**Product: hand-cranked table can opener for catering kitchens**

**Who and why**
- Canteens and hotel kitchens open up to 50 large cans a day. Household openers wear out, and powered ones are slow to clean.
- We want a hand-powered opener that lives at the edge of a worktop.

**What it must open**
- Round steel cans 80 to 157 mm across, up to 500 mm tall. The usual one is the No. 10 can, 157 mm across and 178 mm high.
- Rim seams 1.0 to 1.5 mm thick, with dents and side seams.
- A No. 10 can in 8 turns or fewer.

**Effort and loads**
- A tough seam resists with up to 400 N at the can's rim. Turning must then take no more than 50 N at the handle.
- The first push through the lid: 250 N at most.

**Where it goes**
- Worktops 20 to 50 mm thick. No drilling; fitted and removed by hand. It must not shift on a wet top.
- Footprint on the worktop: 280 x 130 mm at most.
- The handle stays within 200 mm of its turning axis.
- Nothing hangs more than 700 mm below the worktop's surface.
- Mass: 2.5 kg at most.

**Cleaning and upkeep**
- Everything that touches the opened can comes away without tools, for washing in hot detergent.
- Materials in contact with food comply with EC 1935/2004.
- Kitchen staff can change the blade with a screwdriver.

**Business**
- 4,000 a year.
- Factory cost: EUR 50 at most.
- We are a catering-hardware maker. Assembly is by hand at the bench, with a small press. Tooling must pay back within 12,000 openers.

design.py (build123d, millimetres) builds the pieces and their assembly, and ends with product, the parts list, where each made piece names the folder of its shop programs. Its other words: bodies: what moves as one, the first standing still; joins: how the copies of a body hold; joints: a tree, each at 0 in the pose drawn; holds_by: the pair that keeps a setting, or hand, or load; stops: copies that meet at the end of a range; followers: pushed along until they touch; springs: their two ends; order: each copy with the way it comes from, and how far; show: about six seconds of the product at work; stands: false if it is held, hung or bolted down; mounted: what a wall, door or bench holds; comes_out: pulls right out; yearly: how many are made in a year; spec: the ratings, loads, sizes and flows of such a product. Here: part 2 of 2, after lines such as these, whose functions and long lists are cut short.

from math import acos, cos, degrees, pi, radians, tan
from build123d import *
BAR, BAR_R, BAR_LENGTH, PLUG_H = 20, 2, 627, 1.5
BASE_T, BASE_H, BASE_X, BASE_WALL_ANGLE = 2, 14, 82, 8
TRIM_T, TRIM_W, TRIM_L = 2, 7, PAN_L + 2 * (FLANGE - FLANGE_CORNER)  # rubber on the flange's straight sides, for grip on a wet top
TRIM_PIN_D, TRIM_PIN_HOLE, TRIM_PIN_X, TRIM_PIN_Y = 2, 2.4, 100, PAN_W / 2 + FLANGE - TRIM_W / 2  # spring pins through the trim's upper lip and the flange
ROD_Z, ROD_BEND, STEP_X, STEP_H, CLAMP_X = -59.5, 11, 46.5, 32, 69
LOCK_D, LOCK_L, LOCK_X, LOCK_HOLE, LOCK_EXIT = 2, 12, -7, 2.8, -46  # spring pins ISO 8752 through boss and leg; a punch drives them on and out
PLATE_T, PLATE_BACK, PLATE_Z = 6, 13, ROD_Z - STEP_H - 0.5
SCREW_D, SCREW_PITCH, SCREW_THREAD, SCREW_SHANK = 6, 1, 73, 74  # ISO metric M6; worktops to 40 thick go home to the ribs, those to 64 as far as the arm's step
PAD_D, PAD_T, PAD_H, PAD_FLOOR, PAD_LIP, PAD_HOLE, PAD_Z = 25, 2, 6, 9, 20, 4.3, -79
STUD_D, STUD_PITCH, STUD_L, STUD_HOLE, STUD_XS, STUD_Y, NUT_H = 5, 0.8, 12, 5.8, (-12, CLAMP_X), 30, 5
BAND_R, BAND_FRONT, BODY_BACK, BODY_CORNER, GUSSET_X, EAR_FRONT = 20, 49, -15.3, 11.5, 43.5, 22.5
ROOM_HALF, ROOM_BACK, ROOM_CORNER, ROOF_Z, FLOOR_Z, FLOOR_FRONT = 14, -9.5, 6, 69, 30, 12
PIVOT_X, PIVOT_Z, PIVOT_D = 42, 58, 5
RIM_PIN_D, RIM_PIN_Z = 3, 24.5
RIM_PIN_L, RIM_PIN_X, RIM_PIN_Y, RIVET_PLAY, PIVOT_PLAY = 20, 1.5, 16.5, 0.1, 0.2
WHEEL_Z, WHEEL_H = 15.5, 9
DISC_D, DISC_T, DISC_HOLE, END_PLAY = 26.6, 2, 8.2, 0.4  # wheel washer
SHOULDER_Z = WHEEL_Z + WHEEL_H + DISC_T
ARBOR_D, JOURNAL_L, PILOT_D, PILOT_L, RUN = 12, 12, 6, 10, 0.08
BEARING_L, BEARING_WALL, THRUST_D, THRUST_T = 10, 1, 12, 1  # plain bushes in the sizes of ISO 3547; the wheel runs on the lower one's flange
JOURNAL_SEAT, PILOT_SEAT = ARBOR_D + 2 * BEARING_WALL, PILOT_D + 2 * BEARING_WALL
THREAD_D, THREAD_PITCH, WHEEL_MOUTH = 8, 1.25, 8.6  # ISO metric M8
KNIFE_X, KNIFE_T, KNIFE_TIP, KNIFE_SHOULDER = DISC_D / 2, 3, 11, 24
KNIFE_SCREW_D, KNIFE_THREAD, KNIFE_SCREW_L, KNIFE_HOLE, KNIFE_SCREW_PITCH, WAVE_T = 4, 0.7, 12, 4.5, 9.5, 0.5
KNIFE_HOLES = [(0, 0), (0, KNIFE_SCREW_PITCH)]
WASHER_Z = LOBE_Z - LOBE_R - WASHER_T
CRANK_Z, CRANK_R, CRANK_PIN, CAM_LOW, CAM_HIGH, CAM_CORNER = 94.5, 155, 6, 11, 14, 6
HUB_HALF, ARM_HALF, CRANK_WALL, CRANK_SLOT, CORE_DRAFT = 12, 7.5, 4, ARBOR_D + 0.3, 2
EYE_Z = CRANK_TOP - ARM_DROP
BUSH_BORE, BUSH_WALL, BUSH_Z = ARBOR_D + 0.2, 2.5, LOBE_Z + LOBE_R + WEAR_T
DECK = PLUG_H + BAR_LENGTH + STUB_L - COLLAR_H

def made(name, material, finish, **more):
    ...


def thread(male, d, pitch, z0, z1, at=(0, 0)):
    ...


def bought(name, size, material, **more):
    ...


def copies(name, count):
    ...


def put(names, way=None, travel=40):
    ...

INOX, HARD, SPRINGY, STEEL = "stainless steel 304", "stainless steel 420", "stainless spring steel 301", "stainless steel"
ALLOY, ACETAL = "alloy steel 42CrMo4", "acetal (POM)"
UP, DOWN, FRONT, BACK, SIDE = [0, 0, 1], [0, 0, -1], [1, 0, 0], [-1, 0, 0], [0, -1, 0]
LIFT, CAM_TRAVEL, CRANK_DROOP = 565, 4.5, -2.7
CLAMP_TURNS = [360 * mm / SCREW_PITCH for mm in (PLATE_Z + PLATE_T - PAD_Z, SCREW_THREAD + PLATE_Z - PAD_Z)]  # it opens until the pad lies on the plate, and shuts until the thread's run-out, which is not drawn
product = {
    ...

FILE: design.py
    "pieces": {
        **made("Base", INOX, "polished stainless steel"),
        **made("Guide collar", ACETAL, "black plastic"),
        **made("Guide liner", ACETAL, "black plastic"),
        **made("Sleeve", "aluminium A380", "#161718 paint"),
        **made("Clamp arm", ALLOY, "chrome"),
        **made("Nut plate", "mild steel S235", "chrome", threads=[thread(False, SCREW_D, SCREW_PITCH, 0, PLATE_T)]),
        **made("Clamp screw", "cold-heading steel C10C", "nickel", set=True, threads=[thread(True, SCREW_D, SCREW_PITCH, 0, -SCREW_THREAD)]),
        **made("Clamp pad", "steel DC01", "nickel"),
        **made("Bar", INOX, STEEL),
        **made("Head", INOX, STEEL),
        **made("Spring", INOX, STEEL),
        **made("Spring washer", HARD, STEEL),
        **made("Knife holder", HARD, STEEL),
        **made("Knife", HARD, STEEL, threads=[thread(False, KNIFE_SCREW_D, KNIFE_THREAD, 0, KNIFE_T, hole) for hole in KNIFE_HOLES]),
        **made("Drive wheel", HARD, "blackened steel", threads=[thread(False, THREAD_D, THREAD_PITCH, 0, WHEEL_H)]),
        **made("Wheel washer", HARD, STEEL),
        **made("Arbor", INOX, STEEL, threads=[thread(True, THREAD_D, THREAD_PITCH, -DISC_T, WHEEL_Z - SHOULDER_Z)]),
        **made("Bushing", ACETAL, "black plastic"),
        **made("Wear washer", SPRINGY, STEEL),
        **made("Crank", "aluminium A380", "#26292c paint"),
        **made("Knob stud", INOX, STEEL, set=True),
        **made("Knob", "PP", "#0a88cc plastic"),
        **bought("Base stud", f"STUD M{STUD_D}x{STUD_L}", HARD),  # harder than the sheet that it is clinched in
        **bought("Lock nut", f"serrated flange nut DIN 6923 M{STUD_D}", INOX, grams=1.8, threads=[thread(False, STUD_D, STUD_PITCH, 0, NUT_H)]),
        **bought("Arm pin", f"spring pin {LOCK_D} x {LOCK_L}", SPRINGY, grams=0.2),
        **bought("Rim pin", f"hardened grooved pin {RIM_PIN_D} x {RIM_PIN_L}", HARD, grams=1.1),
        **bought("Holder rivet", f"semi-tubular rivet {PIVOT_D} x {2 * BAND_R + 3}", INOX, grams=7, set=True),
        **bought("Crank rivet", f"semi-tubular rivet {CRANK_PIN} x {2 * HUB_HALF + 4}", INOX, grams=7, set=True),
        **bought("Pilot bush", f"flanged plain bush {PILOT_D} x {PILOT_SEAT} x {BEARING_L}", ACETAL, finish="white plastic", grams=0.4),
        **bought("Journal bush", f"plain bush {ARBOR_D} x {JOURNAL_SEAT} x {BEARING_L}", ACETAL, finish="white plastic", grams=0.6),
        **bought("Lock washer", f"DIN137 M{KNIFE_SCREW_D}", INOX),
        **bought("Knife screw", f"ISO7045 M{KNIFE_SCREW_D}x{KNIFE_SCREW_L}", INOX),
        **bought("Edge trim", f"edge trim for {BASE_T} mm sheet, {TRIM_L} long", "silicone rubber", finish="black plastic", grams=10),
        **bought("Trim pin", f"spring pin {TRIM_PIN_D} x {BASE_T + TRIM_T}", SPRINGY, grams=0.06),
        "End plug": {"bought": f"square tube insert {BAR} x {BAR}", "material": "LDPE", "finish": "black plastic", "grams": 2},
    },
    "bodies": {
        "base": [],
        "clamp screw": ["Clamp screw-1"],
        "pad": ["Clamp pad-1"],
        "column": ["Bar-1", "End plug-1", "Head-1", *copies("Rim pin", 2), "Pilot bush-1", "Journal bush-1", "Holder rivet-1"],
        "spring seat": ["Spring washer-1", "Spring-1"],
        "holder": ["Knife holder-1", "Knife-1", *copies("Lock washer", 2), *copies("Knife screw", 2)],
        "bushing": ["Bushing-1", *copies("Wear washer", 2)],
        "arbor": ["Arbor-1", "Drive wheel-1", "Wheel washer-1"],
        "crank": ["Crank-1", "Crank rivet-1", "Knob stud-1"],
        "knob": ["Knob-1"],
    },
    "joins": [
        *[[name, "Base-1", "press"] for name in copies("Base stud", 4)],  # clinched, with heads flush in the deck that are not drawn
        *[[name, "Base-1", "press"] for name in copies("Trim pin", 4)],  # they keep the edge trim on the flange
        *[[name, "Head-1", "press"] for name in (*copies("Rim pin", 2), "Pilot bush-1", "Journal bush-1")],
        *[[name, "Sleeve-1", "press"] for name in copies("Arm pin", 2)],
        ["Nut plate-1", "Clamp arm-1", "weld"],  # TIG, in the groove round the bow; the bead is not drawn
        ["Bar-1", "Head-1", "weld"],  # TIG butt weld of tube to stub, backed by the spigot and dressed flush
        ["End plug-1", "Bar-1", "press"],
        ["Knob stud-1", "Crank-1", "stake"],
        ["Holder rivet-1", "Head-1", "stake"],
        ["Crank rivet-1", "Crank-1", "stake"],
    ],
    "joints": [
        {"name": "clamp", "type": "screw", "on": "base", "moves": "clamp screw", "at": [CLAMP_X, 0, DECK + PLATE_Z], "axis": UP, "pitch": SCREW_PITCH, "range": CLAMP_TURNS},
        {"name": "pad swivel", "type": "hinge", "on": "clamp screw", "moves": "pad", "at": [CLAMP_X, 0, DECK + PAD_Z], "axis": UP},
        {"name": "lift", "type": "slide", "on": "base", "moves": "column", "at": [0, 0, DECK], "axis": UP, "range": [0, LIFT], "comes_out": True, "holds_by": "hand"},
        {"name": "feed", "type": "hinge", "on": "column", "moves": "arbor", "at": [0, 0, DECK + SHOULDER_Z], "axis": DOWN},  # clockwise from above; the can that it turns is not drawn
        {"name": "raise", "type": "hinge", "on": "arbor", "moves": "crank", "at": [0, 0, DECK + CRANK_Z], "axis": SIDE, "range": [CRANK_DROOP, 90], "holds_by": ["Wear washer-2", "Crank-1"]},
        {"name": "knob spin", "type": "hinge", "on": "crank", "moves": "knob", "at": [CRANK_R, 0, DECK + CRANK_Z + EYE_Z], "axis": UP},
        {"name": "plunge", "type": "slide", "on": "column", "moves": "bushing", "at": [0, 0, DECK + BUSH_Z], "axis": DOWN, "range": [0, CAM_TRAVEL]},
        {"name": "knife", "type": "hinge", "on": "column", "moves": "holder", "at": [PIVOT_X, 0, DECK + PIVOT_Z], "axis": SIDE, "range": [0, degrees(CAM_TRAVEL / PIVOT_X)]},
        {"name": "seat", "type": "slide", "on": "column", "moves": "spring seat", "at": [0, 0, DECK + WASHER_Z], "axis": DOWN, "range": [0, CAM_TRAVEL]},
    ],
    "stops": [
        {"joint": "clamp", "at": CLAMP_TURNS[0], "between": ["Clamp pad-1", "Nut plate-1"]},
        {"joint": "lift", "at": 0, "between": ["Head-1", "Guide collar-1"]},
        {"joint": "raise", "at": CRANK_DROOP, "between": ["Crank-1", "Arbor-1"]},
        {"joint": "raise", "at": 90, "between": ["Crank-1", "Arbor-1"]},
        {"joint": "knife", "at": 0, "between": ["Knife-1", "Wheel washer-1"]},
    ],
    "followers": [
        {"joint": "plunge", "between": ["Wear washer-2", "Crank-1"], "toward": -1},
        {"joint": "knife", "between": ["Knife holder-1", "Wear washer-1"], "toward": -1},
        {"joint": "seat", "between": ["Spring washer-1", "Knife holder-1"], "toward": -1},
    ],
    "springs": [{"copy": "Spring-1", "from": ["column", [0, 0, DECK + FLOOR_Z]], "to": ["spring seat", [0, 0, DECK + WASHER_Z]]}],
    "order": [
        {"group": "holder", "steps": [put("Knife holder-1"), put("Knife-1", BACK), put(copies("Lock washer", 2), FRONT), put(copies("Knife screw", 2), FRONT)]},
        {"group": "crank", "steps": [put("Crank-1"), put("Knob-1", UP), put("Knob stud-1", UP, 60), put("Arbor-1", DOWN), put("Crank rivet-1", SIDE)]},
        {"group": "column", "steps": [
            put("Head-1"), put("Bar-1", DOWN), put("End plug-1", DOWN), put(copies("Rim pin", 2), FRONT),
            put("Pilot bush-1", UP, 80), put("Journal bush-1", UP, 60), put("Spring-1", UP, 50), put("Spring washer-1", UP),
            put("@holder", FRONT, 60), put("Holder rivet-1", SIDE, 50),  # a punch through the top bore holds the spring down meanwhile
            put("Drive wheel-1", BACK), put("Wheel washer-1", BACK), put("Wear washer-1", UP), put("Bushing-1", UP), put("Wear washer-2", UP),
            put("@crank", UP, 90)]},  # the arbor is screwed into the wheel to 8 N m, and cranking tightens it
        {"group": "clamp", "steps": [put("Clamp arm-1"), put("Nut plate-1", UP), put("Clamp screw-1", DOWN), put("Clamp pad-1", UP)]},  # the weldment is tapped, hardened and plated before the screw goes in
        put("Base-1"), put(copies("Base stud", 4), UP), put("Edge trim-1", SIDE), put("Edge trim-2", [0, 1, 0]), put(copies("Trim pin", 4), UP), put("Guide collar-1", DOWN), put("Guide liner-1", DOWN), put("Sleeve-1", DOWN, 80), put(copies("Lock nut", 4), DOWN),
        put("@clamp", FRONT), put(copies("Arm pin", 2), DOWN), put("@column", UP, DECK + 10),
    ],
    "show": [
        {"move": {"clamp": 360 * 8, "raise": 90}, "seconds": 1},
        {"move": {"lift": 185}, "seconds": 0.9},
        {"move": {"lift": 155}, "seconds": 0.3},
        {"move": {"raise": 0}, "seconds": 0.7},
        {"move": {"feed": 1080}, "seconds": 2.2, "steady": True},
        {"move": {"raise": 90}, "seconds": 0.6},
        {"move": {"lift": 300}, "seconds": 0.6},
    ],
    "spec": {
        "size": [250, 114, 775], "grams": 2180,
        "work": [{"drive": "raise", "by": "hand", "out": "knife", "travel": 4}],
        "loads": [
            {"on": "Drive wheel-1", "newtons": 400, "way": [0, 1, 0]},
            {"on": "Drive wheel-1", "newtons": 210, "way": DOWN},  # the slanted teeth's thrust
            {"on": "Knife-1", "newtons": 400, "way": SIDE, "at": [KNIFE_X, 0, DECK + WHEEL_Z + WHEEL_H / 2]},  # and the same force in the cut
            {"on": "Knife-1", "newtons": 250, "way": UP},  # piercing
            *[{"on": name, "newtons": 250, "way": UP, "at": [KNIFE_X + 2, y, DECK + RIM_PIN_Z]} for name, y in zip(copies("Rim pin", 2), (-RIM_PIN_Y, RIM_PIN_Y))],  # the jab ends on the rim
            {"on": "Knob-1", "newtons": 100, "way": DOWN},
            {"on": "Clamp pad-1", "newtons": 1000, "way": DOWN},  # a firm pinch of 1.2 N m on the loop
        ],
    },
    "stands": False,
    "mounted": ["Base-1"],  # its own clamp holds it on a worktop that is not drawn
}
